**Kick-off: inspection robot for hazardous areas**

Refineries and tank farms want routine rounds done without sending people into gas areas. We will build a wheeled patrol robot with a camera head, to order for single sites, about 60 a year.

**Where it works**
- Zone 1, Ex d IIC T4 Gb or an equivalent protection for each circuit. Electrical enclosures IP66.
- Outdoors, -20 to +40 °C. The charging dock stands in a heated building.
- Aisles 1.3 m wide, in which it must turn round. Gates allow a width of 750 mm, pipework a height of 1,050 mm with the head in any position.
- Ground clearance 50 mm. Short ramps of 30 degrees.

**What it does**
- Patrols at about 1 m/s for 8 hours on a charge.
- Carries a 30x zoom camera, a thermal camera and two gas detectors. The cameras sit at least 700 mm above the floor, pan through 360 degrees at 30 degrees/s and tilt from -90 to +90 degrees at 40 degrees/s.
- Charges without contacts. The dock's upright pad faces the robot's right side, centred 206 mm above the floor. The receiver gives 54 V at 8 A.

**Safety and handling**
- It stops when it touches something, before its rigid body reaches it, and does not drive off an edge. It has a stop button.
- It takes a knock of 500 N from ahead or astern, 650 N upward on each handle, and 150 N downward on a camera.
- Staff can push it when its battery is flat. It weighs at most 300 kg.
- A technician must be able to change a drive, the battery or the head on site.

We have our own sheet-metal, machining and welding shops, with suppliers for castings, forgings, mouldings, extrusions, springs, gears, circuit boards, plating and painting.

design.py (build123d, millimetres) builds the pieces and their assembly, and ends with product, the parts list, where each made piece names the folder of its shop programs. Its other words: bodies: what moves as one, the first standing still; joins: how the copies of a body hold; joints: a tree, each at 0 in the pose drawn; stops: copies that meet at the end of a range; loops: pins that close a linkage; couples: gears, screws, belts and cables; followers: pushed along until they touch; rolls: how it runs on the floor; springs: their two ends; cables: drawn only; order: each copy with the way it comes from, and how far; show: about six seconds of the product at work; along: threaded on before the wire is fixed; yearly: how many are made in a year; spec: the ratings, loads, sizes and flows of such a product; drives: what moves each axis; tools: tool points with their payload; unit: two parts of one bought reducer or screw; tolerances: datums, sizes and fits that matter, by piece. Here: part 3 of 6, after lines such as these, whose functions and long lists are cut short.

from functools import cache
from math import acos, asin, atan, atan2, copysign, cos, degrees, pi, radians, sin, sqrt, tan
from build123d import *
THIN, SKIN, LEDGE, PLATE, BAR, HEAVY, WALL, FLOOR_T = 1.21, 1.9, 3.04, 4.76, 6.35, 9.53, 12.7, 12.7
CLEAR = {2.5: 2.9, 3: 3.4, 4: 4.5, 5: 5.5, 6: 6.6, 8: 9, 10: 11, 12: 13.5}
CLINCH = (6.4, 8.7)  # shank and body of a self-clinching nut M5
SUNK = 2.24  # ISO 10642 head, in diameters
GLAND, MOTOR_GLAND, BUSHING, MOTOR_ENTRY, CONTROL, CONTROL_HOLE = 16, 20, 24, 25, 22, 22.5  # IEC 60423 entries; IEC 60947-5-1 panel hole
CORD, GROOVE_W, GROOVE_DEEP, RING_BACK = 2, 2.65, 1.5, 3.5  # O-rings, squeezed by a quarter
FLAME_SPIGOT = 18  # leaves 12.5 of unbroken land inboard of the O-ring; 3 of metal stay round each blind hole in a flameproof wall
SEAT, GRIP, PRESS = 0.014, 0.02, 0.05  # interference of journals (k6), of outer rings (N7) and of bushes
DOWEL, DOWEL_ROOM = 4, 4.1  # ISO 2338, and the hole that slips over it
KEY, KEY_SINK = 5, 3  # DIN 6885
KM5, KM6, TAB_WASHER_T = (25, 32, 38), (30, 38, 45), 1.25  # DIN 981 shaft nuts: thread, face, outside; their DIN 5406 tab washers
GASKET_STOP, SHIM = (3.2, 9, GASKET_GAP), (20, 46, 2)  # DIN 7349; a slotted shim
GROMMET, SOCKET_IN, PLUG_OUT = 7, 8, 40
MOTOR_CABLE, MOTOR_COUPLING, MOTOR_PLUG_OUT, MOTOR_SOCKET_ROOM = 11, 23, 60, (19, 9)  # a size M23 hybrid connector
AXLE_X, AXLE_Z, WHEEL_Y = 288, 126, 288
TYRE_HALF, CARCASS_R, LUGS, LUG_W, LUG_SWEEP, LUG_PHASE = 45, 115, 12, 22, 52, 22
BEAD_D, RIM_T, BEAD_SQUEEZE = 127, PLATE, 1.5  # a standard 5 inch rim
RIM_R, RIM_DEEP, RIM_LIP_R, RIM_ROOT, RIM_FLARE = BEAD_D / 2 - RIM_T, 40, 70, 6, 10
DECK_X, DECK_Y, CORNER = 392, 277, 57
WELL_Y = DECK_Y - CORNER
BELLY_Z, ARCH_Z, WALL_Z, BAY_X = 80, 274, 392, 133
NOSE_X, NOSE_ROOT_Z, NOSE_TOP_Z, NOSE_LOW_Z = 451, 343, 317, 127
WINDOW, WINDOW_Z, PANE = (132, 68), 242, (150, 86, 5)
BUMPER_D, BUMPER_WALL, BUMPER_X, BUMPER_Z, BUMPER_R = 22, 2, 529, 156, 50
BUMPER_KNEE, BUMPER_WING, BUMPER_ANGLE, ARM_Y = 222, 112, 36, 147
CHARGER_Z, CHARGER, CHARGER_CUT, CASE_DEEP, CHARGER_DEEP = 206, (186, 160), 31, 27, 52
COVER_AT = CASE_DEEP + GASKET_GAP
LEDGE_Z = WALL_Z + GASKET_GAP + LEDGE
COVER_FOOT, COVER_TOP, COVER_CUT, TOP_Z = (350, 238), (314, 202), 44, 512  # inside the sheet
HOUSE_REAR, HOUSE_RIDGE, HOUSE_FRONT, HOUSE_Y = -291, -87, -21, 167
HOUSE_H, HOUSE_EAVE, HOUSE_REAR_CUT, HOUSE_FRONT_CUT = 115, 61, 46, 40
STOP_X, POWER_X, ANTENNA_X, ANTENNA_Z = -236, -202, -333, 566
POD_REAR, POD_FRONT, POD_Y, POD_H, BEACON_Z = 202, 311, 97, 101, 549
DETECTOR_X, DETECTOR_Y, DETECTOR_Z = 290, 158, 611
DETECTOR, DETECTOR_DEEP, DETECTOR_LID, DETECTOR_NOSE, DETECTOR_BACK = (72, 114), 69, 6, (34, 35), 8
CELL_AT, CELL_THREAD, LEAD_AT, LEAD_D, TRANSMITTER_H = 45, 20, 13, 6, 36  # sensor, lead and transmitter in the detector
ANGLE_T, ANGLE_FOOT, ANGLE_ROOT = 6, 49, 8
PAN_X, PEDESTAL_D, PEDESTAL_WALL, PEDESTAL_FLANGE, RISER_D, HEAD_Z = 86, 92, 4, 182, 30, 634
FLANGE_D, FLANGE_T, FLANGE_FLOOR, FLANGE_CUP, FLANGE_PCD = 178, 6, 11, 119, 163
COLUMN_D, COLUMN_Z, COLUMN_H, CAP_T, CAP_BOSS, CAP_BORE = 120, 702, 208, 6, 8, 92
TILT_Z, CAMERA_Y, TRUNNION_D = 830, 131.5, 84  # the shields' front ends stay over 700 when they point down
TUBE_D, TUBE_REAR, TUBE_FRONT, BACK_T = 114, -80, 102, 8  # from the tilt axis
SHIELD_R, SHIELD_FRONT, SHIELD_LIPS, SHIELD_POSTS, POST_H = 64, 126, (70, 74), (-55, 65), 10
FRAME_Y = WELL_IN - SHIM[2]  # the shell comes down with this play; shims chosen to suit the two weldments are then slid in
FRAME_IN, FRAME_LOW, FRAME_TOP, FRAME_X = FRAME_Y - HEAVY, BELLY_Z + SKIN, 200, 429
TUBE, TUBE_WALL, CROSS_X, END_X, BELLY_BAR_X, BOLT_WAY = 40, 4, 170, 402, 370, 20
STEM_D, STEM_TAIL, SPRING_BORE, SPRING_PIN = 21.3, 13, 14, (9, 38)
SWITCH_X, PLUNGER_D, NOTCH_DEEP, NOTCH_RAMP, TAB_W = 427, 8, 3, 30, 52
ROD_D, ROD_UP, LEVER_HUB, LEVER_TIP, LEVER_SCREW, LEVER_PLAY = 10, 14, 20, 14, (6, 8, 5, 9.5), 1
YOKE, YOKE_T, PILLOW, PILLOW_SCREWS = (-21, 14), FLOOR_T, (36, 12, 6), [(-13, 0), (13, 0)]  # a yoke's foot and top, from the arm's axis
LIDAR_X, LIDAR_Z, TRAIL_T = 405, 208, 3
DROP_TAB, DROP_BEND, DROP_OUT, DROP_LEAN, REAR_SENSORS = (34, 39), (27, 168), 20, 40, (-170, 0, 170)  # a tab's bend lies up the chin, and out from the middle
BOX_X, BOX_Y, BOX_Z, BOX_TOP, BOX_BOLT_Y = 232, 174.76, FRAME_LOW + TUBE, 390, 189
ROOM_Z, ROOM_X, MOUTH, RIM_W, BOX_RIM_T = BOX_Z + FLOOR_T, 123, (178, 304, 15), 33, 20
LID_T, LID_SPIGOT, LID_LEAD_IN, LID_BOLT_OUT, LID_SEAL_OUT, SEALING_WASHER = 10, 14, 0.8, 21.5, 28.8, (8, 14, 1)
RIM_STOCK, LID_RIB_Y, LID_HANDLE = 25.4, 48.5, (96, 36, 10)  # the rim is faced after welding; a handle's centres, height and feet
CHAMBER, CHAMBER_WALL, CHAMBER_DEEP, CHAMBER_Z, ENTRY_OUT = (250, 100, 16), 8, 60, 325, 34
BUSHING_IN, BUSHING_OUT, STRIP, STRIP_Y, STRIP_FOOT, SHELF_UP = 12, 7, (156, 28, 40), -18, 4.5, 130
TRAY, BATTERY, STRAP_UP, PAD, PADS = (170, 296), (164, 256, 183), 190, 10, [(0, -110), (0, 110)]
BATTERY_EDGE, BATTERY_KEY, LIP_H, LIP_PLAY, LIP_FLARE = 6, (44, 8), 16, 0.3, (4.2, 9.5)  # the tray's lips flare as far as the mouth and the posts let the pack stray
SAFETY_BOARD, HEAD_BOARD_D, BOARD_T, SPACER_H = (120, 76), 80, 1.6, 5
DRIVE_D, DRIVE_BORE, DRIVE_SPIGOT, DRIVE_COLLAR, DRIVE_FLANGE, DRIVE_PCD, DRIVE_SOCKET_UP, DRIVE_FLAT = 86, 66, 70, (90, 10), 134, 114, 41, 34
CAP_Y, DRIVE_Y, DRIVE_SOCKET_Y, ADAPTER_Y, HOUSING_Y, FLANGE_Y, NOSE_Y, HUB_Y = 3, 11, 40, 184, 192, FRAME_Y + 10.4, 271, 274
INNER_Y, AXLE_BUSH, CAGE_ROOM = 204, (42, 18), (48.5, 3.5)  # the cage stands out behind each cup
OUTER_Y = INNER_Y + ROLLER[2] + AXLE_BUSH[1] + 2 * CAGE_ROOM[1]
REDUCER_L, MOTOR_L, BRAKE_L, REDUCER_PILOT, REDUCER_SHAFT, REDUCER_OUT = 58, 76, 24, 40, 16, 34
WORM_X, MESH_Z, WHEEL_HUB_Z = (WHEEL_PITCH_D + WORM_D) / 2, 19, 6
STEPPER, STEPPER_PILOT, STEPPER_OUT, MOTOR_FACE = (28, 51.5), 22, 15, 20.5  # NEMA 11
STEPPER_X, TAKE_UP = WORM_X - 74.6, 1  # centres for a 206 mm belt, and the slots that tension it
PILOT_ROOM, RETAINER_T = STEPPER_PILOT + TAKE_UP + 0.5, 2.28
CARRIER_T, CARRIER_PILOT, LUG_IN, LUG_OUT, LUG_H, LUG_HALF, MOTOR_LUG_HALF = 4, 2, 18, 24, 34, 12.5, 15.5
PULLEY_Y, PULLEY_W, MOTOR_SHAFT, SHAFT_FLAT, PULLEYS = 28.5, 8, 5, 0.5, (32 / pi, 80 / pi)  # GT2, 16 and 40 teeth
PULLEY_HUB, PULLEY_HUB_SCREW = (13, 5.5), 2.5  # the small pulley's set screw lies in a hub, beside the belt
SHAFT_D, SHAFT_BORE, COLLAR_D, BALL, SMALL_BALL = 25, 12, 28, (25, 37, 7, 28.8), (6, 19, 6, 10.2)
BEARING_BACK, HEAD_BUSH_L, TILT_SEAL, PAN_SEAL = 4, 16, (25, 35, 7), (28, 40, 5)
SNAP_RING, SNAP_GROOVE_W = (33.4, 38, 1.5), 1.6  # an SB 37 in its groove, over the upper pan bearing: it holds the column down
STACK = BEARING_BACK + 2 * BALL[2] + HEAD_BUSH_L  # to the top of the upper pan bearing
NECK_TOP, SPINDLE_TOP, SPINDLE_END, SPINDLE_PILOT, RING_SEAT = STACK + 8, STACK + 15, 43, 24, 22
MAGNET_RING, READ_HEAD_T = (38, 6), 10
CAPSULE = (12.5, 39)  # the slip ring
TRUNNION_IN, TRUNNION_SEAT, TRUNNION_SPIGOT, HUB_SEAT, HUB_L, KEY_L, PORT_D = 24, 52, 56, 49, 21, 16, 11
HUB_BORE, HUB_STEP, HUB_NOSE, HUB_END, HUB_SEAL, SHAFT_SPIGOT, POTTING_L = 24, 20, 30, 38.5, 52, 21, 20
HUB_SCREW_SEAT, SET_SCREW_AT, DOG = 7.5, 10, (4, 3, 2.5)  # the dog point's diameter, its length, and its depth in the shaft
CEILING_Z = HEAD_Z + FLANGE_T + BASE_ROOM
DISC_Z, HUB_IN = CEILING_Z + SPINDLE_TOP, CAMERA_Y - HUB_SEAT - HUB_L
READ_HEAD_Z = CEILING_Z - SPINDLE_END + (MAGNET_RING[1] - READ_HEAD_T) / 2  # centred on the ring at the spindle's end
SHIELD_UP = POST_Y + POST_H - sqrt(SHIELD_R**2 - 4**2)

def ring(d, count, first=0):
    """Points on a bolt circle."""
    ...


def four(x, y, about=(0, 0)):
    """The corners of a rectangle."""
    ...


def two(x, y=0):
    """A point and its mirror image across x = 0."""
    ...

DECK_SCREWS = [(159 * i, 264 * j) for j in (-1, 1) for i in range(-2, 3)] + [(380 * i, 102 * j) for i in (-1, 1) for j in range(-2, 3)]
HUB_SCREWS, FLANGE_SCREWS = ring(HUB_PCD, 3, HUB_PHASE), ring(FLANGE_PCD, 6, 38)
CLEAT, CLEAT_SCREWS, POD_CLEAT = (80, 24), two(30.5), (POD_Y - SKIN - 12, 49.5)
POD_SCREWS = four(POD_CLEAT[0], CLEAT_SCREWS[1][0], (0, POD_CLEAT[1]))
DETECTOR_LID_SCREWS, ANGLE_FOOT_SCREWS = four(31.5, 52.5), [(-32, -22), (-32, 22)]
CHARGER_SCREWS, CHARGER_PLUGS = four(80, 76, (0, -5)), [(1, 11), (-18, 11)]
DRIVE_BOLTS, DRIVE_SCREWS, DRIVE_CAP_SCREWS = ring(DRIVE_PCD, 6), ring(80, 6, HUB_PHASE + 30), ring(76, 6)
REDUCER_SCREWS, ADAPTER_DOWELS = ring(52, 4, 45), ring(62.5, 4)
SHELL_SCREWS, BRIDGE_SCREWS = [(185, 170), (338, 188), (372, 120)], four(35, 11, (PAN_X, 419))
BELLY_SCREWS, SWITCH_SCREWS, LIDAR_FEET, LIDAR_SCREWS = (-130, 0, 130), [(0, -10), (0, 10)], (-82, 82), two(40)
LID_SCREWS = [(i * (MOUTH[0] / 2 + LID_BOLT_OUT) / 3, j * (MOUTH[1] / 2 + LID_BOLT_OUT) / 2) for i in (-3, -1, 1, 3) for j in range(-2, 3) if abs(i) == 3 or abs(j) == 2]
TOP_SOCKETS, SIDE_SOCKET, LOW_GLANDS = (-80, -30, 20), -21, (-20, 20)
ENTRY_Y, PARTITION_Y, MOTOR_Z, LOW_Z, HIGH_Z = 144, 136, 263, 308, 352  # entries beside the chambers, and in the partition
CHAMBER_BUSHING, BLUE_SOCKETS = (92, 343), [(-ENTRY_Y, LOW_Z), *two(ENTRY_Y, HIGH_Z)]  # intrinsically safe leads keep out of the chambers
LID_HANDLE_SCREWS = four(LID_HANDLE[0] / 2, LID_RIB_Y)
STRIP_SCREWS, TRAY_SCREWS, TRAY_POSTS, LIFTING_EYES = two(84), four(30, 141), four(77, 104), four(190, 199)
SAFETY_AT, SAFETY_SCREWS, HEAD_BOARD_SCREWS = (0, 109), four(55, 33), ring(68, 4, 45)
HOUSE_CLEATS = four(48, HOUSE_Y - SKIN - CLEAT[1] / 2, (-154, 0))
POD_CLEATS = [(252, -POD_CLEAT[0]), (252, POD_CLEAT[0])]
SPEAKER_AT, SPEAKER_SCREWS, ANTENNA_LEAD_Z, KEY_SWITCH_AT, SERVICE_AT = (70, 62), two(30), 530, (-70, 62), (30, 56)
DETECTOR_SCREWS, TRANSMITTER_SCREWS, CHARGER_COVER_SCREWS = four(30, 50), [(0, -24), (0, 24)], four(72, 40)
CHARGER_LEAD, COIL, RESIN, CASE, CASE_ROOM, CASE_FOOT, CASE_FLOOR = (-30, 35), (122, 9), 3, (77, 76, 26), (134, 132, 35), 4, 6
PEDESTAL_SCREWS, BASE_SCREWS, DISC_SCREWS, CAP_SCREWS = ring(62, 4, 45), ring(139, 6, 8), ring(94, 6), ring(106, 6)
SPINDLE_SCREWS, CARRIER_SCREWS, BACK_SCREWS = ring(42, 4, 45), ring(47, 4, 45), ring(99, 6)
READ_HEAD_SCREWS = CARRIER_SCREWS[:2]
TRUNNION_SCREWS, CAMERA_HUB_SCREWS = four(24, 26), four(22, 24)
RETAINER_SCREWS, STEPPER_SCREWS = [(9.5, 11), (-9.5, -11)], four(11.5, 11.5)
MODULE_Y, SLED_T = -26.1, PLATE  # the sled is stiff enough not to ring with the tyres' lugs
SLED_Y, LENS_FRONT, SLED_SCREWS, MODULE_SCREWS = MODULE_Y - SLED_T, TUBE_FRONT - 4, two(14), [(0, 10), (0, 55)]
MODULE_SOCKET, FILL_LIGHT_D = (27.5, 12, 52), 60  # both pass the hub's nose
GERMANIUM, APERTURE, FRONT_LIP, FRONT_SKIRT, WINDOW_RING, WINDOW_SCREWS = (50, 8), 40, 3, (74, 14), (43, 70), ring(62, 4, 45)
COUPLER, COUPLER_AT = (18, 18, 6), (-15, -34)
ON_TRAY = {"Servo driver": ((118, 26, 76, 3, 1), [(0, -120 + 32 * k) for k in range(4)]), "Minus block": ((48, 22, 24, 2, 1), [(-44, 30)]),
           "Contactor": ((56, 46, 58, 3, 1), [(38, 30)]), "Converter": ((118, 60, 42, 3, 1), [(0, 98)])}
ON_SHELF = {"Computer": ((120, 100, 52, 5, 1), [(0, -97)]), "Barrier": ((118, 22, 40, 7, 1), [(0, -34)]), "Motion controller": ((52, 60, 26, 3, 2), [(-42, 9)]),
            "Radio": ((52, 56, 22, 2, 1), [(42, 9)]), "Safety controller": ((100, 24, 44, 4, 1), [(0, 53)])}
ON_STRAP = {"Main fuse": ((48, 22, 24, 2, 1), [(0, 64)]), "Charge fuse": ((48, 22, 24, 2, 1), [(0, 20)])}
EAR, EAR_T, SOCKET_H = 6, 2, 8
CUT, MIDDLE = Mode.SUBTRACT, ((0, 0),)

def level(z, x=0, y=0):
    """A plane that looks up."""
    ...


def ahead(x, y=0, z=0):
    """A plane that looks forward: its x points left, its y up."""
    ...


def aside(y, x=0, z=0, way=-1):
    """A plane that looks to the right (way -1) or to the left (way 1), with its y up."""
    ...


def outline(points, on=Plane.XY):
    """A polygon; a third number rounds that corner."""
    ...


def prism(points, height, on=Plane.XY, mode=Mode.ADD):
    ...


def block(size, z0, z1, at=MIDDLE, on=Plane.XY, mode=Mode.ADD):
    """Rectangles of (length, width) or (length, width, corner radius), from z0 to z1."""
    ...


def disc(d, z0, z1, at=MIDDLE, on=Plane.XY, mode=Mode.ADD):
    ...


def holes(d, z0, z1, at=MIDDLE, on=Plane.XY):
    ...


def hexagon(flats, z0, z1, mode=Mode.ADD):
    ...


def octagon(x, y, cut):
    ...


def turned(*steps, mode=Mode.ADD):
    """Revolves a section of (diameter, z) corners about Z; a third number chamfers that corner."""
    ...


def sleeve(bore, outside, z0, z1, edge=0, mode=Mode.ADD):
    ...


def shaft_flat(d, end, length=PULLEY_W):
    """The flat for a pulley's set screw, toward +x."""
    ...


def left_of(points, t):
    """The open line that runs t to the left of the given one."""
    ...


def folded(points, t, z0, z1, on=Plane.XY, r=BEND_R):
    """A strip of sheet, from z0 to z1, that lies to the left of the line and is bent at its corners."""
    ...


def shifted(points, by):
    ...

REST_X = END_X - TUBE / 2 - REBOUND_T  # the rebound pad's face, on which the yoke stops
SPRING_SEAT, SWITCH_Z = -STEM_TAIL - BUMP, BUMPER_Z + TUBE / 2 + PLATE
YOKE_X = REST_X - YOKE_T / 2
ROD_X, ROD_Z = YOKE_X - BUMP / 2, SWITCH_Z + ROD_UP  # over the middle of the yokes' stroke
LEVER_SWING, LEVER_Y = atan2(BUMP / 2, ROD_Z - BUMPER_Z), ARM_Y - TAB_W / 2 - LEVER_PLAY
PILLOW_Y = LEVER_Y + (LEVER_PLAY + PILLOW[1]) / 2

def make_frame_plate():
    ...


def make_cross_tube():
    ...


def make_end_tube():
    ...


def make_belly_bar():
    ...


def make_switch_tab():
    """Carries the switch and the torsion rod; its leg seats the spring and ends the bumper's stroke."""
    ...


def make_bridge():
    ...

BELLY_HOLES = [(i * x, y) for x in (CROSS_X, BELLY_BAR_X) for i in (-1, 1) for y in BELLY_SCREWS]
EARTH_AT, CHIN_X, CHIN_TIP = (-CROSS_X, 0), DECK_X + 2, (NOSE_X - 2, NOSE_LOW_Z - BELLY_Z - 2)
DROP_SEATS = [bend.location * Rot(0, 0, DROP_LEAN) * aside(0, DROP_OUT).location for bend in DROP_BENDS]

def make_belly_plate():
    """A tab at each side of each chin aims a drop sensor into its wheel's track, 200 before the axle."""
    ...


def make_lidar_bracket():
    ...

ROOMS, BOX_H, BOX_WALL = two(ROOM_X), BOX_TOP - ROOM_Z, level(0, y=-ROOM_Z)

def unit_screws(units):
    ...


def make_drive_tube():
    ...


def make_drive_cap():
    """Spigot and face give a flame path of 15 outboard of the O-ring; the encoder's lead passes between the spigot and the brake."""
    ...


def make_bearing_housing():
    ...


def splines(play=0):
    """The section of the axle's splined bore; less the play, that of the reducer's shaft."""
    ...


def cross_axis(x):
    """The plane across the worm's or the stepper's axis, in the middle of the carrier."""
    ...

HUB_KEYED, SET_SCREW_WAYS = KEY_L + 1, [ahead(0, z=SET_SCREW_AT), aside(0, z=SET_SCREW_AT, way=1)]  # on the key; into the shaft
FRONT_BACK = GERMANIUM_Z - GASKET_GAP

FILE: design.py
def make_camera_sled():
    rear = TUBE_REAR + FLAME_SPIGOT
    with BuildPart() as sled:
        folded([(SLED_Y, 75), (SLED_Y, rear), (12, rear)], SLED_T, -25, 25, ahead(0), r=8)
        holes(CLEAR[4], rear, rear + SLED_T, SLED_SCREWS)
        holes(CLEAR[3], -SLED_T, 0, MODULE_SCREWS, aside(SLED_Y))
    return sled.part


def make_right_shield():
    """Half a cylinder with a lip each side; the inner lip is narrower, to pass the column."""
    outer, low, (inner_lip, outer_lip) = SHIELD_R + THIN, -5, SHIELD_LIPS
    rear, length = level(TUBE_REAR - BACK_T), SHIELD_FRONT - TUBE_REAR + BACK_T
    with BuildPart() as shield:
        with BuildSketch(rear):
            Circle(outer)
            Circle(SHIELD_R, mode=CUT)
            split(bisect_by=Plane.ZX)
        extrude(amount=length, dir=(0, 0, 1))
        for way, lip in ((1, inner_lip), (-1, outer_lip)):
            section = [(SHIELD_R, 0), (SHIELD_R, low, 2 * THIN), (lip, low), (lip, low + THIN), (outer, low + THIN, THIN), (outer, 0)]
            prism([(way * p[0], *p[1:]) for p in section], length, rear)
        fillet([edge for edge in shield.edges().filter_by(Axis.Y) if abs(edge.center().X) > outer + 3], 3)
        for x in (SHIELD_R / 2, SHIELD_R + 16):  # an arch over the hub, square to the sheet
            with BuildSketch(ahead(x)):
                Ellipse(0.82 * x, TRUNNION_D / 2 + 1.5)
        loft(ruled=True, mode=CUT)
        holes(CLEAR[4], 0, 2 * outer, [(0, z) for z in SHIELD_POSTS], aside(0, way=1))
    return shield.part


def make_left_shield():
    with BuildPart() as shield:
        add(make_right_shield())
        mirror(about=Plane.YZ, mode=Mode.REPLACE)
    return shield.part


# Standard parts
CAP_HEADS = {2.5: (4.5, 2), 3: (5.5, 2.5), 4: (7, 3), 5: (8.5, 4), 6: (10, 5), 8: (13, 6), 10: (16, 8), 12: (18, 10)}  # head, key
BUTTON_HEADS, LOW_KEYS = {3: 5.7, 4: 7.6, 5: 9.5, 6: 10.5}, {3: 2, 4: 2.5, 5: 3, 6: 4, 8: 5}
CAP, BUTTON, FLAT, GRUB, DOG_POINT = "ISO4762", "ISO7380", "ISO10642", "ISO4026", "ISO4028"


@cache
def make_screw(standard, m, length):
    shank = [(0, -length), (m, -length, min(0.12 * m, 0.6))]
    with BuildPart() as screw:
        if standard == CAP:
            head, key = CAP_HEADS[m]
            turned(*shank, (m, 0), (head, 0), (head, m, 0.1 * m), (0, m))
            hexagon(key, 0.45 * m, m, CUT)
        elif standard == BUTTON:
            head, high = BUTTON_HEADS[m], 0.55 * m
            turned(*shank, (m, 0), (head, 0), (head, 0.15 * high), (0.9 * head, 0.4 * high), (0.48 * head, high), (0, high))
            hexagon(LOW_KEYS[m], 0.4 * high, high, CUT)
        elif standard == FLAT:
            turned(*shank, (m, (1 - SUNK) * m / 2), (SUNK * m, 0), (0, 0))
            hexagon(LOW_KEYS[m], -0.44 * m, 0, CUT)
        else:
            dog = [(0, -length), (DOG[0], -length, 0.3), (DOG[0], DOG[1] - length), (m, DOG[1] - length, 0.5)]
            turned(*(dog if standard == DOG_POINT else shank), (m, 0), (0, 0))
            hexagon(m / 2, -0.39 * length, 0, CUT)
    return screw.part


def make_ring(bore, outside, width):
    """Spacers, lip seals, encoder rings, heaters and other plain rings."""
    with BuildPart() as plain:
        sleeve(bore, outside, 0, width)
    return plain.part


def make_inner_ring(bore, outside, width, shoulder):
    with BuildPart() as inner:
        turned((bore, 0, 0.3), (shoulder, 0), (shoulder, width), (bore, width, 0.3))
    return inner.part


def make_outer_ring(bore, outside, width, shoulder):
    with BuildPart() as outer:
        turned((shoulder + 0.5, 0), (outside, 0, 0.3), (outside, width, 0.3), (shoulder + 0.5, width))
    return outer.part


def make_snap_ring():
    bore, outside, thick = SNAP_RING
    with BuildPart() as snap:
        sleeve(bore, outside, 0, thick)
        block((outside / 2, 7), 0, thick, [(outside / 2, 0)], mode=CUT)
    return snap.part


def make_o_ring(bore):
    """For a spigot in this bore."""
    with BuildPart() as o_ring:
        Torus((bore + CORD) / 2 - GROOVE_DEEP, CORD / 2)
    return o_ring.part


def make_face_seal(groove):
    with BuildPart() as o_ring:
        Torus(groove / 2, CORD / 2)
    return o_ring.part


def make_lid_seal(groove):
    with BuildPart() as seal:
        with BuildSketch(mode=Mode.PRIVATE) as path:
            RectangleRounded(*groove)
        with BuildSketch(aside(0, groove[0] / 2)):
            Circle(CORD / 2)
        sweep(path=path.wire())
    return seal.part


def make_lock_nut(m, face, outside):
    with BuildPart() as nut:
        turned((m, 0), (face, 0), (outside, (outside - face) / 2 * tan(pi / 6)), (outside, 7), (m, 7))
        block((KEY, KEY), 0, 7, ring(outside + 1, 4), mode=CUT)
    return nut.part


def make_tab_washer(m, face, outside):
    """Its inner tab lies in the shaft's slot, toward -y. Once the nut is set, the one of 13 outer tabs that meets a slot of the nut is bent into it."""
    t, wide, lean, slot = TAB_WASHER_T, KEY - 0.2, tan(radians(25)), outside / 2 - 1.9
    knee = face / 2 + 0.3
    root = [(face / 2 - 2, 0), (knee, 0)]
    free, bent = root + [(outside / 2 + 2, (outside / 2 + 2 - knee) * lean)], root + [(slot + t, (slot + t - knee) * lean), (slot + t, 5.5)]
    with BuildPart() as washer:
        sleeve(m + 0.1, face - 0.4, 0, t)
        block((wide, 3), 0, t, [(0, 0.7 - m / 2)])
        for k, tab in enumerate([bent] + [free] * 12):
            prism(tab + left_of(tab, t)[::-1], wide, aside(0).rotated((0, 0, k * 360 / 13)).offset(-wide / 2))
    return washer.part


def make_shoulder_screw(d, length, m, thread):
    """ISO 7379, standing on its shoulder."""
    head, top = d + 4, length + d / 2 + 1.5
    with BuildPart() as screw:
        turned((0, -thread), (m, -thread, 0.5), (m, 0), (d, 0), (d, length), (head, length), (head, top, 0.4), (0, top))
        hexagon(d / 2, top - 2.4, top, CUT)
    return screw.part


def make_clinch_nut():
    shank, body = CLINCH
    with BuildPart() as nut:
        turned((5, -0.9), (shank, -0.9), (shank, 0), (body, 0), (body, 2), (5, 2))
    return nut.part


def make_panel_nut():
    with BuildPart() as nut:
        hexagon(27, -5, 0)
        holes(CONTROL, -5, 0)
    return nut.part


def make_dowel(length):
    with BuildPart() as dowel:
        turned((0, 0), (DOWEL + SEAT, 0, 0.4), (DOWEL + SEAT, length, 0.4), (0, length))
    return dowel.part


def make_key():
    with BuildPart() as key:
        with BuildSketch():
            SlotOverall(KEY_L, KEY, rotation=90)
        extrude(amount=KEY)
    return key.part


def make_pillow_block():
    half, side = ROD_D / 2 + 3.5, aside(PILLOW[1] / 2)
    with BuildPart() as pillow:
        block((*PILLOW[:2], 3), 0, PILLOW[2])
        prism([(-half, 0), (half, 0), (half, ROD_UP + half, 8), (-half, ROD_UP + half, 8)], PILLOW[1], side)
        holes(ROD_D + 0.1, 0, PILLOW[1], [(0, ROD_UP)], side)
        holes(CLEAR[4], 0, PILLOW[2], PILLOW_SCREWS)
    return pillow.part


def make_spring_pin():
    with BuildPart() as pin:
        turned((0, -5), (5, -5, 0.5), (5, 0), (SPRING_PIN[0], 0), (*SPRING_PIN, 1), (0, SPRING_PIN[1]))
        hexagon(4, SPRING_PIN[1] - 4, SPRING_PIN[1], CUT)
    return pin.part


def make_shim():
    """Its slot opens toward -y; the other end stands out as a grip."""
    with BuildPart() as shim:
        block((*SHIM[:2], 3), 0, SHIM[2], [(0, SHIM[1] / 2 - 6)])
        block((7, 20, 3.4), 0, SHIM[2], [(0, -6.5)], mode=CUT)
    return shim.part


def make_gland():
    with BuildPart() as gland:
        turned((0, -8), (GLAND, -8), (GLAND, 0), (15.2, 0), (15.2, 5.5), (21.2, 5.5), (21.2, 19.5), (15.2, 25), (0, 25))
        hexagon(19, 0, 3.5)
        holes(10, -8, 25)
    return gland.part


def make_socket(code):
    """Its contacts are cast in resin; one keyway clocks the plug, and a second, at the code's angle, bars those of another kind."""
    with BuildPart() as receptacle:
        turned((0, -SOCKET_IN), (GLAND, -SOCKET_IN, 0.5), (GLAND, 12, 0.5), (10, 12, 0.5), (10, 5), (0, 5))
        hexagon(19, 0, 3)
        for angle in (0, code):
            block((3, 2.2), 5, 12, [(5, 0)], Plane.XY.rotated((0, 0, angle)), CUT)
    return receptacle.part


def make_plug(code):
    with BuildPart() as coupling:
        turned((0, 5.5), (9.8, 5.5, 0.5), (9.8, 12), (GLAND, 12), (GLAND, 4), (21, 4, 0.5), (21, 18, 1), (17, 18), (17, 33), (12, PLUG_OUT), (0, PLUG_OUT))
        for angle in (0, code):
            block((2.6, 2), 6, 12, [(5, 0)], Plane.XY.rotated((0, 0, angle)))
    return coupling.part


def make_motor_socket(code):
    """The shell is screwed in first; the leads are drawn up through it and crimped to the potted insert, which locks in from the front."""
    with BuildPart() as receptacle:
        turned((0, -SOCKET_IN), (MOTOR_ENTRY, -SOCKET_IN, 0.5), (MOTOR_ENTRY, 0), (MOTOR_COUPLING, 0), (MOTOR_COUPLING, 17, 0.5), (19, 17, 0.5), (19, 7), (0, 7))
        hexagon(27, 0, 4)
        holes(MOTOR_SOCKET_ROOM[0], -SOCKET_IN, MOTOR_SOCKET_ROOM[1] - SOCKET_IN)
        for angle in (0, code):
            block((2, 2.2), 7, 17, [(9.5, 0)], Plane.XY.rotated((0, 0, angle)), CUT)
    return receptacle.part


def make_motor_plug(code):
    with BuildPart() as coupling:
        turned((0, 7.5), (18.8, 7.5, 0.5), (18.8, 17), (MOTOR_COUPLING, 17), (MOTOR_COUPLING, 7), (28, 7, 0.5), (28, 28, 1), (24, 28), (24, 52), (17, MOTOR_PLUG_OUT), (0, MOTOR_PLUG_OUT))
        for angle in (0, code):
            block((1.6, 2), 8, 17, [(9.5, 0)], Plane.XY.rotated((0, 0, angle)))
    return coupling.part


def make_motor_gland():
    with BuildPart() as gland:
        turned((0, -9), (MOTOR_GLAND, -9, 0.5), (MOTOR_GLAND, 8), (24, 8), (24, 23), (18, 28), (0, 28))
        hexagon(24, 0, 5)
        holes(MOTOR_CABLE, -9, 28)
    return gland.part


def make_line_bushing():
    """Its cores are cast in resin, and stand out at both ends."""
    with BuildPart() as bushing:
        disc(BUSHING, -BUSHING_IN, 0)
        hexagon(30, 0, BUSHING_OUT)
    return bushing.part


def make_post(length, stud):
    with BuildPart() as post:
        hexagon(8, 0, length)
        disc(5, -stud, 0)
        holes(5, length - 10, length)
    return post.part


def make_tube_plug():
    with BuildPart() as plug:
        disc(BUMPER_D, 0, 7)
        fillet(plug.edges().sort_by(Axis.Z)[-1], 6.5)
        disc(BUMPER_D - 2 * BUMPER_WALL + 0.3, -12, 0)
    return plug.part


# Bought units
def make_tyre():
    seat, lip, past = BEAD_D / 2 - BEAD_SQUEEZE, RIM_DEEP - RIM_T + BEAD_SQUEEZE, TYRE_HALF + 1  # stretched over the rim, and clamped between its flanges
    side = [(seat, lip, RIM_FLARE - RIM_T), (RIM_LIP_R + 0.5, lip), (RIM_LIP_R + 2, lip + 5, 4), (84, TYRE_HALF + 1.5, 40), (AXLE_Z, TYRE_HALF - 2.5, 2)]
    with BuildPart() as tyre:
        revolve(outline(side + [(p[0], -p[1], *p[2:]) for p in side[::-1]], Plane.XZ), Axis.Z)
        with BuildPart(mode=CUT):  # the room between the lugs
            revolve(outline([(CARCASS_R - 2, past), (CARCASS_R + 2, 0, 300), (CARCASS_R - 2, -past), (AXLE_Z + 1, -past), (AXLE_Z + 1, past)], Plane.XZ), Axis.Z)
            for k in range(2 * LUGS):
                way, apex = (-1) ** k, LUG_SWEEP / 2
                bar = [(apex - LUG_W / 2, -way * 3), (apex + LUG_W / 2, -way * 3), (LUG_W / 2 - apex, way * (past + 1)), (-LUG_W / 2 - apex, way * (past + 1))]
                prism(bar, AXLE_Z + 5, ahead(0).rotated((0, 0, LUG_PHASE + k * 180 / LUGS)), CUT)
    return tyre.part


MOTOR_END = -REDUCER_L - MOTOR_L
BRAKE_END = MOTOR_END - BRAKE_L


def make_reducer_case():
    with BuildPart() as case:
        turned((20, -REDUCER_L), (62, -REDUCER_L), (62, 0, 0.5), (REDUCER_PILOT - 0.03, 0), (REDUCER_PILOT - 0.03, 3, 0.5), (17.1, 3), (17.1, -16), (52, -16),
               (52, 6 - REDUCER_L), (20, 6 - REDUCER_L))
        holes(5, -10, 0, REDUCER_SCREWS)
    return case.part


def make_reducer_carrier():
    with BuildPart() as carrier:
        turned((0, -24), (48, -24), (48, -16.1), (17, -16.1), (17, 3.1), (21, 3.1), (21, 4), (0, 4))
        prism(splines(0.1), REDUCER_OUT)
        disc(20, 8 - REDUCER_L, -24, ring(31, 3))  # planets
    return carrier.part


def make_motor_stator():
    with BuildPart() as stator:
        turned((10.1, MOTOR_END), (60, MOTOR_END, 1), (60, -REDUCER_L, 1), (10.1, -REDUCER_L), (10.1, -REDUCER_L - 10), (31, -REDUCER_L - 10), (31, MOTOR_END + 10), (10.1, MOTOR_END + 10))
    return stator.part


def make_motor_rotor():
    with BuildPart() as rotor:
        disc(10, BRAKE_END - 8, -25)  # its front end is the sun
        disc(30, MOTOR_END + 10.1, -REDUCER_L - 10.1)
        disc(44, MOTOR_END - 7, MOTOR_END - 3)  # brake disc
    return rotor.part


def make_motor_brake():
    with BuildPart() as brake:
        turned((12, BRAKE_END), (56, BRAKE_END, 1), (56, MOTOR_END), (47, MOTOR_END), (47, MOTOR_END - 7.3), (12, MOTOR_END - 7.3))
    return brake.part


def make_motor_encoder():
    with BuildPart() as encoder:
        disc(40, BRAKE_END - 12, BRAKE_END)
        holes(12, BRAKE_END - 9, BRAKE_END)
    return encoder.part


def make_stepper():
    half, length = STEPPER[0] / 2, STEPPER[1]
    with BuildPart() as stepper:
        prism(octagon(half, half, 1.5), -length)
        disc(STEPPER_PILOT - 0.04, 0, 2)
        holes(MOTOR_SHAFT + 0.1, -6, 2)
        holes(16, 6 - length, -6)
        holes(2.5, -3.5, 0, STEPPER_SCREWS)
    return stepper.part


def make_stepper_rotor():
    with BuildPart() as rotor:
        disc(15, 6.1 - STEPPER[1], -6.1)
        disc(MOTOR_SHAFT, -7, STEPPER_OUT)
        shaft_flat(MOTOR_SHAFT, STEPPER_OUT, 12)
    return rotor.part


MOTOR_PULLEY_SCREW, WORM_PULLEY_SCREW = ahead(0, z=-PULLEY_HUB_SCREW), ahead(0, z=PULLEY_W / 2)


def flanged_pulley(d, bore):
    sleeve(bore + 0.03, d + 2.5, 0, PULLEY_W)
    sleeve(d, d + 3, 0.7, PULLEY_W - 0.7, mode=CUT)


def make_motor_pulley():
    with BuildPart() as pulley:
        flanged_pulley(PULLEYS[0], MOTOR_SHAFT)
        sleeve(MOTOR_SHAFT + 0.03, PULLEY_HUB[0], -PULLEY_HUB[1], 0)
        holes(3, 0, PULLEY_HUB[0], on=MOTOR_PULLEY_SCREW)
    return pulley.part


def make_worm_pulley():
    with BuildPart() as pulley:
        flanged_pulley(PULLEYS[1], SMALL_BALL[0])
        holes(3, 0, PULLEYS[1], on=WORM_PULLEY_SCREW)
    return pulley.part


def make_belt():
    span = WORM_X - STEPPER_X
    lean = (PULLEYS[0] - PULLEYS[1]) / 2 / span
    with BuildPart() as belt:
        for extra, mode in ((1, Mode.ADD), (0, CUT)):
            with BuildSketch():
                with BuildLine():
                    wraps = [ThreePointArc((x + r * lean, r * sqrt(1 - lean**2)), (x + way * r, 0), (x + r * lean, -r * sqrt(1 - lean**2)))
                             for x, r, way in ((STEPPER_X, PULLEYS[0] / 2 + extra, -1), (WORM_X, PULLEYS[1] / 2 + extra, 1))]
                    for end in (0, 1):
                        Line(wraps[0] @ end, wraps[1] @ end)
                make_face()
            extrude(amount=6, mode=mode)
    return belt.part


def make_read_head():
    with BuildPart() as head:
        sleeve(MAGNET_RING[0] + 1, 55, 0, READ_HEAD_T)
        prism([(0, 0), (60, 30), (-60, 30)], READ_HEAD_T, mode=Mode.INTERSECT)
        holes(CLEAR[3], 0, READ_HEAD_T, READ_HEAD_SCREWS)
    return head.part


def make_slip_ring_case():
    with BuildPart() as case:
        disc(CAPSULE[0], 0, CAPSULE[1])
        holes(7.1, 0, CAPSULE[1] - 4)
    return case.part


def make_slip_ring_core():
    with BuildPart() as core:
        disc(7, -6, CAPSULE[1] - 4.1)
    return core.part


def make_lead_coupler():
    with BuildPart() as coupler:
        block((*COUPLER[:2], 1), 0, COUPLER[2])
        block((8, 5), COUPLER[2], COUPLER[2] + 1.5)  # latch and key
    return coupler.part

def camera_block(width, height, rear, front, lens, hub_side):
    x, y, z = MODULE_SOCKET
    block((width, height, 2), rear, front, [(0, MODULE_Y + height / 2)])
    block((5, 14), z, z + 8, [(hub_side * x, y)])  # plugged in while the insert is drawn out
    disc(lens, front, LENS_FRONT)
    holes(lens - 8, LENS_FRONT - 2, LENS_FRONT)
    holes(3, -6, 0, MODULE_SCREWS, aside(MODULE_Y))


def make_zoom_module():
    with BuildPart() as zoom:
        camera_block(50, 56, -22, 70, 44, 1)
        disc(4, -38, -22, four(18, 18))  # the encoder's boards on their standoffs
        for z in (-31, -39):
            block((42, 42), z, z + BOARD_T)
    return zoom.part


def make_thermal_module():
    with BuildPart() as thermal:
        camera_block(50, 50, -12, 62, 40, -1)
    return thermal.part


def stem(length):
    """The threaded stem of a panel control."""
    turned((0, 0), (CONTROL, 0), (CONTROL, -12), (CONTROL - 2, -12), (CONTROL - 2, -length), (0, -length))


def make_stop_button():
    with BuildPart() as button:
        stem(45)
        turned((0, 0), (28, 0), (28, 12, 1), (18, 12), (18, 18), (28, 18, 1), (28, 23, 2), (0, 24))
    return button.part


def make_knob(d, top, height, edge, length):
    """Power button, beacon, antenna and drop sensor: a round head on a stem."""
    with BuildPart() as knob:
        stem(length)
        revolve(outline([(0, 0), (d / 2, 0), (top / 2, height, edge), (0, height)], Plane.XZ), Axis.Z)
    return knob.part


def make_intercom():
    with BuildPart() as intercom:
        disc(48, 0, 30)
        block((72, 14, 5), 0, 7)
        holes(4, 0, 7, SPEAKER_SCREWS)
        holes(42, 0, 3)
    return intercom.part


def make_lidar():
    with BuildPart() as lidar:
        block((64, 116, 6), 0, 68, [(LIDAR_X - END_X, 0)])
        block((104, 56, 6), 32, 35, [(0, 34)], ahead(LIDAR_X - END_X))
        holes(4, 0, 10, [(x, y) for y, x in LIDAR_SCREWS])
    return lidar.part


def make_pane():
    with BuildPart() as pane:
        block((*PANE[:2], 3), 0, PANE[2])
    return pane.part


def make_disc(d, thick):
    """Windows and membranes."""
    with BuildPart() as plain:
        disc(d, 0, thick)
    return plain.part


def make_limit_switch():
    with BuildPart() as switch:
        block((22, 30, 2), 0, 30)
        holes(PLUNGER_D + 0.1, 0, 12 + NOTCH_DEEP + 1)
        holes(CLEAR[4], 0, 30, SWITCH_SCREWS)
    return switch.part


def make_switch_plunger():
    with BuildPart() as plunger:
        disc(PLUNGER_D, BUMPER_Z + STEM_D / 2 - NOTCH_DEEP - SWITCH_Z, 12)
        fillet(plunger.edges().sort_by(Axis.Z)[0], PLUNGER_D / 2 - 0.2)
    return plunger.part


def make_gas_cell():
    with BuildPart() as cell:
        turned((0, 1), (14, 1), (14, 0), (CELL_THREAD, 0, 0.5), (CELL_THREAD, 18), (17, 18), (17, 44), (0, 44))
    return cell.part


def make_transmitter():
    with BuildPart() as transmitter:
        block((48, 76, 6), 0, TRANSMITTER_H)
        holes(CLEAR[3], 0, TRANSMITTER_H, TRANSMITTER_SCREWS)
    return transmitter.part


def make_rectifier():
    with BuildPart() as rectifier:
        block((90, 70, 10), 0, COVER_AT - CASE_FLOOR, [(0, -10)])
        block((24, 24), 8, 20, [CHARGER_LEAD])
    return rectifier.part


def make_grommet(high):
    with BuildPart() as grommet:
        turned((4.2, -SKIN - 1), (8, -SKIN - 1, 0.5), (8, -SKIN), (GROMMET, -SKIN), (GROMMET, 0), (12, 0), (12, high), (4.2, high))
    return grommet.part


def make_cable_sleeve(hole, length):
    with BuildPart() as liner:
        turned((hole - 3, -length), (1.03 * hole, -length, 0.5), (1.03 * hole, 0), (hole + 2, 0), (hole + 2, 1), (hole - 3, 1, 0.5))
    return liner.part


def make_earthing_strap():
    with BuildPart() as strap:
        folded([(12, 0), (-14, 0), (-70, TRAIL_T - BELLY_Z), (-95, TRAIL_T - BELLY_Z)], TRAIL_T, -12.5, 12.5, aside(0), r=10)
        holes(CLEAR[4], -TRAIL_T, 0)
    return strap.part


def make_terminal_strip():
    length, width, height = STRIP
    with BuildPart() as strip:
        block((length + 22, 15), 0, STRIP_FOOT)
        block((length, width), 0, height)
        block((0.6, width), height - 4, height, [(5.2 * k, 0) for k in range(-14, 15)], mode=CUT)
        holes(CLEAR[3], 0, STRIP_FOOT, STRIP_SCREWS)
    return strip.part


def make_lid_handle():
    centres, height, foot = LID_HANDLE
    with BuildPart() as handle:
        for half, top, radius, mode in ((centres / 2 + 8, height, 14, Mode.ADD), (centres / 2 - 7, height - 9, 8, CUT)):
            prism([(-half, 0), (half, 0), (half, top, radius), (-half, top, radius)], 16, aside(8), mode)
        holes(CLEAR[5], 0, foot, two(centres / 2))
        holes(9.5, foot, height, two(centres / 2))
    return handle.part


BATTERY_SOCKET, POLE_PITCH = (62, 48), 16


def make_battery():
    with BuildPart() as battery:
        block((*BATTERY[:2], BATTERY_EDGE + 2), 0, BATTERY[2])
        fillet(battery.faces().sort_by(Axis.Z)[0].edges(), BATTERY_EDGE)
        block(BATTERY_KEY, 0, BATTERY[2], [(0, (BATTERY_KEY[1] - BATTERY[1]) / 2)], mode=CUT)
        block((20, 5 * POLE_PITCH), BATTERY[2], BATTERY[2] + SOCKET_H, [BATTERY_SOCKET])
        for size, mode in (((96, 30, 8), Mode.ADD), ((84, 18, 3), CUT)):  # two lifting handles, folded flat
            block(size, BATTERY[2], BATTERY[2] + 4, [(0, -45), (0, 45)], mode=mode)
    return battery.part


def unit_sockets(length, width, _, columns, rows):
    return [((i + 0.5) * length / columns - length / 2, (j + 0.5) * width / rows - width / 2) for j in range(rows) for i in range(columns)]


def make_unit(size):
    """A cased unit on a flange, with keyed sockets on top."""
    length, width, height = size[:3]
    with BuildPart() as unit:
        block((length, width, 2), 0, height)
        block((length + 4 * EAR - 2, width, 2), 0, EAR_T)
        block((14, 14), height, height + SOCKET_H, unit_sockets(*size))
        block((3, 3), height, height + SOCKET_H, shifted(unit_sockets(*size), (0, 8)))
        holes(CLEAR[4], 0, EAR_T, two(length / 2 + EAR))
    return unit.part


# Where the copies stand
FLIP, HERE = Rot(180, 0, 0), [Location()]


def at(frames, z=0, points=MIDDLE, turn=Rot(0, 0, 0)):
    """A place at each point, at height z, in each frame."""
    return [(f.location if isinstance(f, Plane) else f) * Pos(x, y, z) * turn for f in frames for x, y in points]


def within(frames, *planes):
    """Each plane, in each frame."""
    return [frame * inner for frame in at(frames) for inner in at(planes)]


ENDS = [Rot(0, 0, 0), Rot(0, 0, 180)]
WHEELS = {"front right": (AXLE_X, -1), "front left": (AXLE_X, 1), "rear right": (-AXLE_X, -1), "rear left": (-AXLE_X, 1)}
DRIVES = [aside(0, x, AXLE_Z, way) for x, way in WHEELS.values()]
FLANKS = [aside(0), aside(0, way=1)]
ARMS = within(ENDS, *[ahead(REST_X, y, BUMPER_Z) for y in (-ARM_Y, ARM_Y)])
SWITCHES = at(ENDS, SWITCH_Z, [(SWITCH_X, -ARM_Y), (SWITCH_X, ARM_Y)])
PILLOWS = at(ENDS, SWITCH_Z, [(ROD_X, -PILLOW_Y), (ROD_X, PILLOW_Y)])
LEVERS = at(within(ENDS, aside(PLATE - LEVER_Y, ROD_X, ROD_Z), aside(LEVER_Y, ROD_X, ROD_Z)), turn=Rot(0, 0, degrees(LEVER_SWING) - 90))
LEVER_SCREWS = within(ENDS, *[aside(side * (ARM_Y - TAB_W / 2), YOKE_X, BUMPER_Z, -side) for side in (-1, 1)])
CHAMBERS = within(ENDS, ahead(BOX_X, 0, CHAMBER_Z))
LIDS = at(HERE, BOX_TOP + BOX_RIM_T, ROOMS)
BATTERY_ROOM, FRONT_ROOM = ([Pos(x, 0, ROOM_Z)] for x in (-ROOM_X, ROOM_X))
TRAY_Z, SHELF_Z, ROOF_Z = ROOM_Z + BAR, ROOM_Z + BAR + SHELF_UP + PLATE, TOP_Z + HOUSE_H + SKIN
STRAP_Z = ROOM_Z + SKIN + STRAP_UP + PLATE
STOREYS = [(ON_TRAY, ROOM_X, TRAY_Z), (ON_SHELF, ROOM_X, SHELF_Z), (ON_STRAP, -ROOM_X, STRAP_Z)]
UNITS = {name: (size, [(room + x, y, z) for x, y in places]) for on, room, z in STOREYS for name, (size, places) in on.items()}
DROPS = within([Pos(0, 0, BELLY_Z)], *DROP_SEATS)
SHELL_HOLES = [p for x, z in SHELL_SCREWS for p in two(x, z)]
SHIMS = [place * Rot(0, 0, 180 * (place.position.Z < AXLE_Z)) for place in at(FLANKS, FRAME_Y, SHELL_HOLES)]
RECEIVER, POD = [aside(-DECK_Y, 0, CHARGER_Z)], [ahead(0, 0, TOP_Z)]
BRACKETS = at(HERE, TOP_Z, [(DETECTOR_X, -DETECTOR_Y), (DETECTOR_X, DETECTOR_Y)])
DETECTORS = within(BRACKETS, ahead(0, 0, DETECTOR_Z - TOP_Z))
HEAD = [Pos(PAN_X, 0, 0)]
PAN, TILT = Plane((PAN_X, 0, CEILING_Z), (1, 0, 0), (0, 0, -1)), Plane((PAN_X, -TRUNNION_IN, TILT_Z), (0, 0, 1), (0, 1, 0))
GEARS = [PAN, TILT]
WORMS, STEPPERS = within(GEARS, cross_axis(WORM_X)), within(GEARS, cross_axis(STEPPER_X))
WORM_ENDS, ROTORS = within(WORMS, Rot(0, 0, 0), FLIP), within(STEPPERS, Rot(0, 0, 180))
SIDES = [aside(0, PAN_X, TILT_Z, way) for way in (-1, 1)]
TRUNNIONS = [Plane((PAN_X, 0, TILT_Z), (1, 0, 0), (0, way, 0)) for way in (-1, 1)]
HUBS = [Plane((PAN_X, way * HUB_IN, TILT_Z), (-1, 0, 0), (0, way, 0)) for way in (-1, 1)]
CAMERAS = [ahead(PAN_X, way * CAMERA_Y, TILT_Z) for way in (-1, 1)]
CAMERA_TOPS, POSTS = within(CAMERAS, aside(0, way=1)), [(0, z) for z in SHIELD_POSTS]
PAN_BEARING_Z, TILT_BEARING_Y, SLIP_RING_Z = CEILING_Z + BEARING_BACK, TRUNNION_IN + BEARING_BACK, CEILING_Z - SPINDLE_END + 10
HEAD_BEARINGS = at(HEAD, PAN_BEARING_Z) + at(HEAD, CEILING_Z + STACK - BALL[2]) + at(SIDES, TILT_BEARING_Y)
ROLLERS = within(DRIVES, level(INNER_Y), level(OUTER_Y))
CAP_Z = COLUMN_Z + COLUMN_H
HEAD_BOARD_Z = CAP_Z - CAP_BOSS - SPACER_H
SOCKET_SEATS = [aside(CHAMBER[1] / 2, x, ENTRY_OUT, 1) for x in TOP_SOCKETS] + [Plane((CHAMBER[0] / 2, SIDE_SOCKET, ENTRY_OUT), (0, 0, 1), (1, 0, 0))]
CIRCUITS = [("Head", "Beacon", "Release", "Lidar"), ("Intercom", "Stop", "Wake", "Charge")]  # at the front chamber, and at the rear one
SOCKETS = dict(zip(CIRCUITS[0] + CIRCUITS[1], within(CHAMBERS, *SOCKET_SEATS)))
HEAD_SOCKETS, MOTOR_SOCKETS = [SOCKETS["Head"], *at(HEAD, HEAD_Z, turn=FLIP)], within(DRIVES, aside(DRIVE_SOCKET_UP, 0, DRIVE_SOCKET_Y, 1))
BOX_ENDS, PARTITION = within(ENDS, ahead(BOX_X)), within(ENDS, ahead(WALL / 2))
MOTOR_GLANDS = at(BOX_ENDS, 0, two(ENTRY_Y, MOTOR_Z)) + at(PARTITION[1:], 0, two(PARTITION_Y, MOTOR_Z))
*SENSOR_SOCKETS, ANTENNA_SOCKET = at(BOX_ENDS, 0, BLUE_SOCKETS)
KEY_SWITCH, SERVICE = at(POD, HOUSE_REAR, [KEY_SWITCH_AT], FLIP), at(POD, POD_REAR, [SERVICE_AT], FLIP)
TAIL = within(ENDS[1:], *[ahead(NOSE_X, y, WINDOW_Z) for y in REAR_SENSORS])
GLANDS = within(CHAMBERS, *[aside(-CHAMBER[1] / 2, x, ENTRY_OUT) for x in LOW_GLANDS]) + at(RECEIVER, 0, [CHARGER_LEAD], FLIP)
PANEL_NUTS = (at(HERE, ROOF_Z - SKIN, [(STOP_X, 0), (POWER_X, 0)]) + at(HERE, ANTENNA_Z - PLATE, [(ANTENNA_X, 0)])
              + at([ahead(POD_FRONT, 0, BEACON_Z)]) + at(KEY_SWITCH + SERVICE + DROPS + TAIL, -SKIN))

# Screws and bezels are set with a medium threadlocker; glands, sockets, bushings and gas sensors with a thread sealant.
SCREWS = {  # standard, thread, length, places
    "Drive bolt": (CAP, 10, 20, at(DRIVES, FLANGE_Y, DRIVE_BOLTS)),
    "Drive screw": (CAP, 4, 16, at(DRIVES, FLANGE_Y, DRIVE_SCREWS)),
    "Drive cap screw": (CAP, 4, 12, at(DRIVES, CAP_Y + 4, DRIVE_CAP_SCREWS, FLIP)),
    "Reducer screw": (FLAT, 5, 16, at(DRIVES, HOUSING_Y, REDUCER_SCREWS)),
    "Wheel screw": (FLAT, 8, 25, at(DRIVES, WHEEL_Y + RIM_T + BAR, HUB_SCREWS)),
    "Box bolt": (CAP, 12, 16, at(HERE, BOX_Z - TUBE_WALL, four(CROSS_X, BOX_BOLT_Y), FLIP)),
    "Lid screw": (CAP, 8, 20, at(LIDS, LID_T + SEALING_WASHER[2], LID_SCREWS)),
    "Lid handle screw": (CAP, 5, 16, at(LIDS, LID_T + LID_HANDLE[2], LID_HANDLE_SCREWS)),
    "Strip screw": (CAP, 3, 8, at(CHAMBERS, STRIP_FOOT, shifted(STRIP_SCREWS, (STRIP_Y, 0)))),
    "Strap screw": (CAP, 5, 12, at(BATTERY_ROOM, STRAP_Z - ROOM_Z, TRAY_SCREWS)),
    "Tray screw": (CAP, 5, 12, at(FRONT_ROOM, BAR + 1, TRAY_SCREWS)),
    "Shelf screw": (CAP, 5, 12, at(FRONT_ROOM, SHELF_Z - ROOM_Z, TRAY_POSTS)),
    "Unit screw": (CAP, 4, 8, [p for on, room, z in STOREYS for p in at([Pos(room, 0)], z + EAR_T, unit_screws(on))]),
    "Board screw": (CAP, 3, 12, at(FRONT_ROOM, SHELF_Z - ROOM_Z + SPACER_H + BOARD_T, shifted(SAFETY_SCREWS, SAFETY_AT))
                    + at(HEAD, HEAD_BOARD_Z - BOARD_T, HEAD_BOARD_SCREWS, FLIP)),
    "Bridge screw": (BUTTON, 6, 16, at(FLANKS[:1], FRAME_Y, BRIDGE_SCREWS) + at(FLANKS[:1], -FRAME_Y, BRIDGE_SCREWS, FLIP)),
    "Shell screw": (BUTTON, 6, 12, at(FLANKS, WELL_Y, SHELL_HOLES)),
    "Belly screw": (BUTTON, 4, 8, at(HERE, BELLY_Z, [p for p in BELLY_HOLES if p != EARTH_AT], FLIP)),
    "Earthing screw": (BUTTON, 4, 10, at(HERE, BELLY_Z - TRAIL_T, [EARTH_AT], FLIP)),
    "Switch screw": (CAP, 4, 35, at(SWITCHES, 30, SWITCH_SCREWS)),
    "Pillow screw": (CAP, 4, 12, at(PILLOWS, PILLOW[2], PILLOW_SCREWS)),
    "Yoke screw": (DOG_POINT, 6, 16, at(within(ARMS, aside(0, z=-YOKE_T / 2)), STEM_D / 2 - DOG[1] + 16)),
    "Lidar screw": (CAP, 4, 10, at([Pos(END_X, 0)], LIDAR_Z - SKIN, [(x, y) for y, x in LIDAR_SCREWS], FLIP)),
    "Lidar foot screw": (BUTTON, 4, 8, at(HERE, BUMPER_Z + TUBE / 2 + SKIN, [(END_X, y) for y in LIDAR_FEET])),
    "Charger screw": (BUTTON, 5, 10, at(RECEIVER, CASE_FOOT, CHARGER_SCREWS)),
    "Charger cover screw": (FLAT, 4, 40, at(RECEIVER, 0, CHARGER_COVER_SCREWS, FLIP)),
    "Charger plug screw": (CAP, 5, 8, at(within(RECEIVER, ahead(0)), 77, CHARGER_PLUGS)),
    "Deck screw": (FLAT, 3, 8, at(HERE, LEDGE_Z, DECK_SCREWS)),
    "Cleat screw": (BUTTON, 3, 8, at(at(HERE, TOP_Z - SKIN, HOUSE_CLEATS + POD_CLEATS), 0, CLEAT_SCREWS, FLIP)),
    "Beacon plate screw": (FLAT, 3, 8, at(POD, POD_FRONT + LEDGE, POD_SCREWS)),
    "Intercom screw": (BUTTON, 4, 8, at(POD, HOUSE_REAR, shifted(SPEAKER_SCREWS, SPEAKER_AT), FLIP)),
    "Bracket screw": (FLAT, 4, 12, at(BRACKETS, ANGLE_T, ANGLE_FOOT_SCREWS)),
    "Detector screw": (FLAT, 4, 16, at(DETECTORS, -ANGLE_T, DETECTOR_SCREWS, FLIP)),
    "Detector lid screw": (FLAT, 3, 12, at(DETECTORS, DETECTOR_DEEP + DETECTOR_LID, DETECTOR_LID_SCREWS)),
    "Transmitter screw": (CAP, 3, 40, at(DETECTORS, DETECTOR_DEEP - TRANSMITTER_H, TRANSMITTER_SCREWS, FLIP)),
    "Pedestal screw": (CAP, 6, 16, at(HEAD, TOP_Z + BAR, PEDESTAL_SCREWS)),
    "Head screw": (FLAT, 5, 12, at(HEAD, HEAD_Z + FLANGE_T, FLANGE_SCREWS)),
    "Base screw": (FLAT, 4, 16, at(HEAD, HEAD_Z, BASE_SCREWS, FLIP)),
    "Floor screw": (CAP, 4, 16, at(HEAD, DISC_Z, DISC_SCREWS, FLIP)),
    "Spindle screw": (FLAT, 4, 12, at(HEAD, DISC_Z - 5, SPINDLE_SCREWS, FLIP)),
    "Cap screw": (FLAT, 4, 16, at(HEAD, CAP_Z + CAP_T, CAP_SCREWS)),
    "Trunnion screw": (CAP, 4, 10, at(SIDES, COLUMN_D / 2 - 4, TRUNNION_SCREWS)),
    "Carrier screw": (CAP, 3, 10, at(GEARS, CARRIER_T, CARRIER_SCREWS)),
    "Retainer screw": (BUTTON, 3, 8, [p for worm in WORMS for p in at([worm], LUG_OUT + RETAINER_T, RETAINER_SCREWS) + at([worm], -LUG_OUT - RETAINER_T, RETAINER_SCREWS, FLIP)]),
    "Stepper screw": (CAP, 2.5, 6, at(STEPPERS, LUG_OUT, STEPPER_SCREWS)),
    "Pulley screw": (GRUB, 3, 3, [p for shafts, d, way in ((ROTORS, MOTOR_SHAFT, MOTOR_PULLEY_SCREW), (WORMS, SMALL_BALL[0], WORM_PULLEY_SCREW))
                                  for p in at(within(at(shafts, PULLEY_Y), way), d / 2 - SHAFT_FLAT + 3)]),
    "Read head screw": (BUTTON, 3, 18, at(HEAD, READ_HEAD_Z + READ_HEAD_T, READ_HEAD_SCREWS) + at(SIDES[:1], READ_HEAD_T - TRUNNION_IN, READ_HEAD_SCREWS)),
    "Window screw": (BUTTON, 3, 8, at(CAMERAS[1:], TUBE_FRONT + FRONT_BACK - LEDGE, WINDOW_SCREWS, FLIP)),
    "Hub screw": (CAP, 4, 20, at(HUBS, HUB_SCREW_SEAT, CAMERA_HUB_SCREWS, FLIP)),
    "Hub set screw": (GRUB, 6, 12, at(within(HUBS, SET_SCREW_WAYS[0]), HUB_BORE / 2 - KEY_SINK + KEY + 12)),
    "Hub dog screw": (DOG_POINT, 6, 16, at(within(HUBS, SET_SCREW_WAYS[1]), HUB_BORE / 2 - DOG[2] + 16)),
    "Back screw": (FLAT, 4, 16, at(CAMERAS, TUBE_REAR - BACK_T, BACK_SCREWS, FLIP)),
    "Sled screw": (CAP, 4, 12, at(CAMERAS, TUBE_REAR + FLAME_SPIGOT + SLED_T, SLED_SCREWS)),
    "Module screw": (BUTTON, 3, 10, at(within(CAMERAS, aside(SLED_Y)), 0, MODULE_SCREWS)),
    "Shield screw": (BUTTON, 4, 18, at(CAMERA_TOPS, SHIELD_UP + SHIELD_R + THIN, POSTS)),
}


def placed(piece, places):
    return [place * piece for place in places]


def screws(name):
    return placed(make_screw(*SCREWS[name][:3]), SCREWS[name][3])


def units(name):
    size, places = UNITS[name]
    return placed(make_unit(size), [Pos(*place) for place in places])


if __name__ == "__main__":
    assembly = Compound(children=[
        *placed(make_frame_plate(), at([aside(-FRAME_IN, 0, AXLE_Z), aside(FRAME_Y, 0, AXLE_Z)])),  # Frame plate
        *placed(make_cross_tube(), at(HERE, FRAME_LOW + TUBE / 2, two(CROSS_X))),  # Cross tube
        *placed(make_end_tube(), at(ENDS, BUMPER_Z, [(END_X, 0)])),  # End tube
        *placed(make_belly_bar(), at(ENDS[::-1], FRAME_LOW, [(BELLY_BAR_X, 0)])),  # Belly bar
        *placed(make_switch_tab(), at(SWITCHES, -PLATE)),  # Switch tab
        Pos(PAN_X, 0, TOP_Z - SKIN) * make_bridge(),  # Bridge-1
        Pos(0, 0, BELLY_Z) * make_belly_plate(),  # Belly plate-1
        Pos(*EARTH_AT, BELLY_Z) * make_earthing_strap(),  # Earthing strap-1
        Pos(END_X, 0, BUMPER_Z + TUBE / 2) * make_lidar_bracket(),  # Lidar bracket-1
        Pos(END_X, 0, LIDAR_Z) * make_lidar(),  # Lidar-1
        *placed(make_knob(28, 28, 3, 1, 30), DROPS),  # Drop sensor
        *placed(make_knob(28, 28, 3, 1, 30), TAIL),  # Rear sensor

        *placed(make_bearing_housing(), at(DRIVES, FRAME_Y)),  # Bearing housing
        *placed(make_drive_tube(), at(DRIVES, DRIVE_Y)),  # Drive tube
        *placed(make_drive_cap(), at(DRIVES, CAP_Y)),  # Drive cap
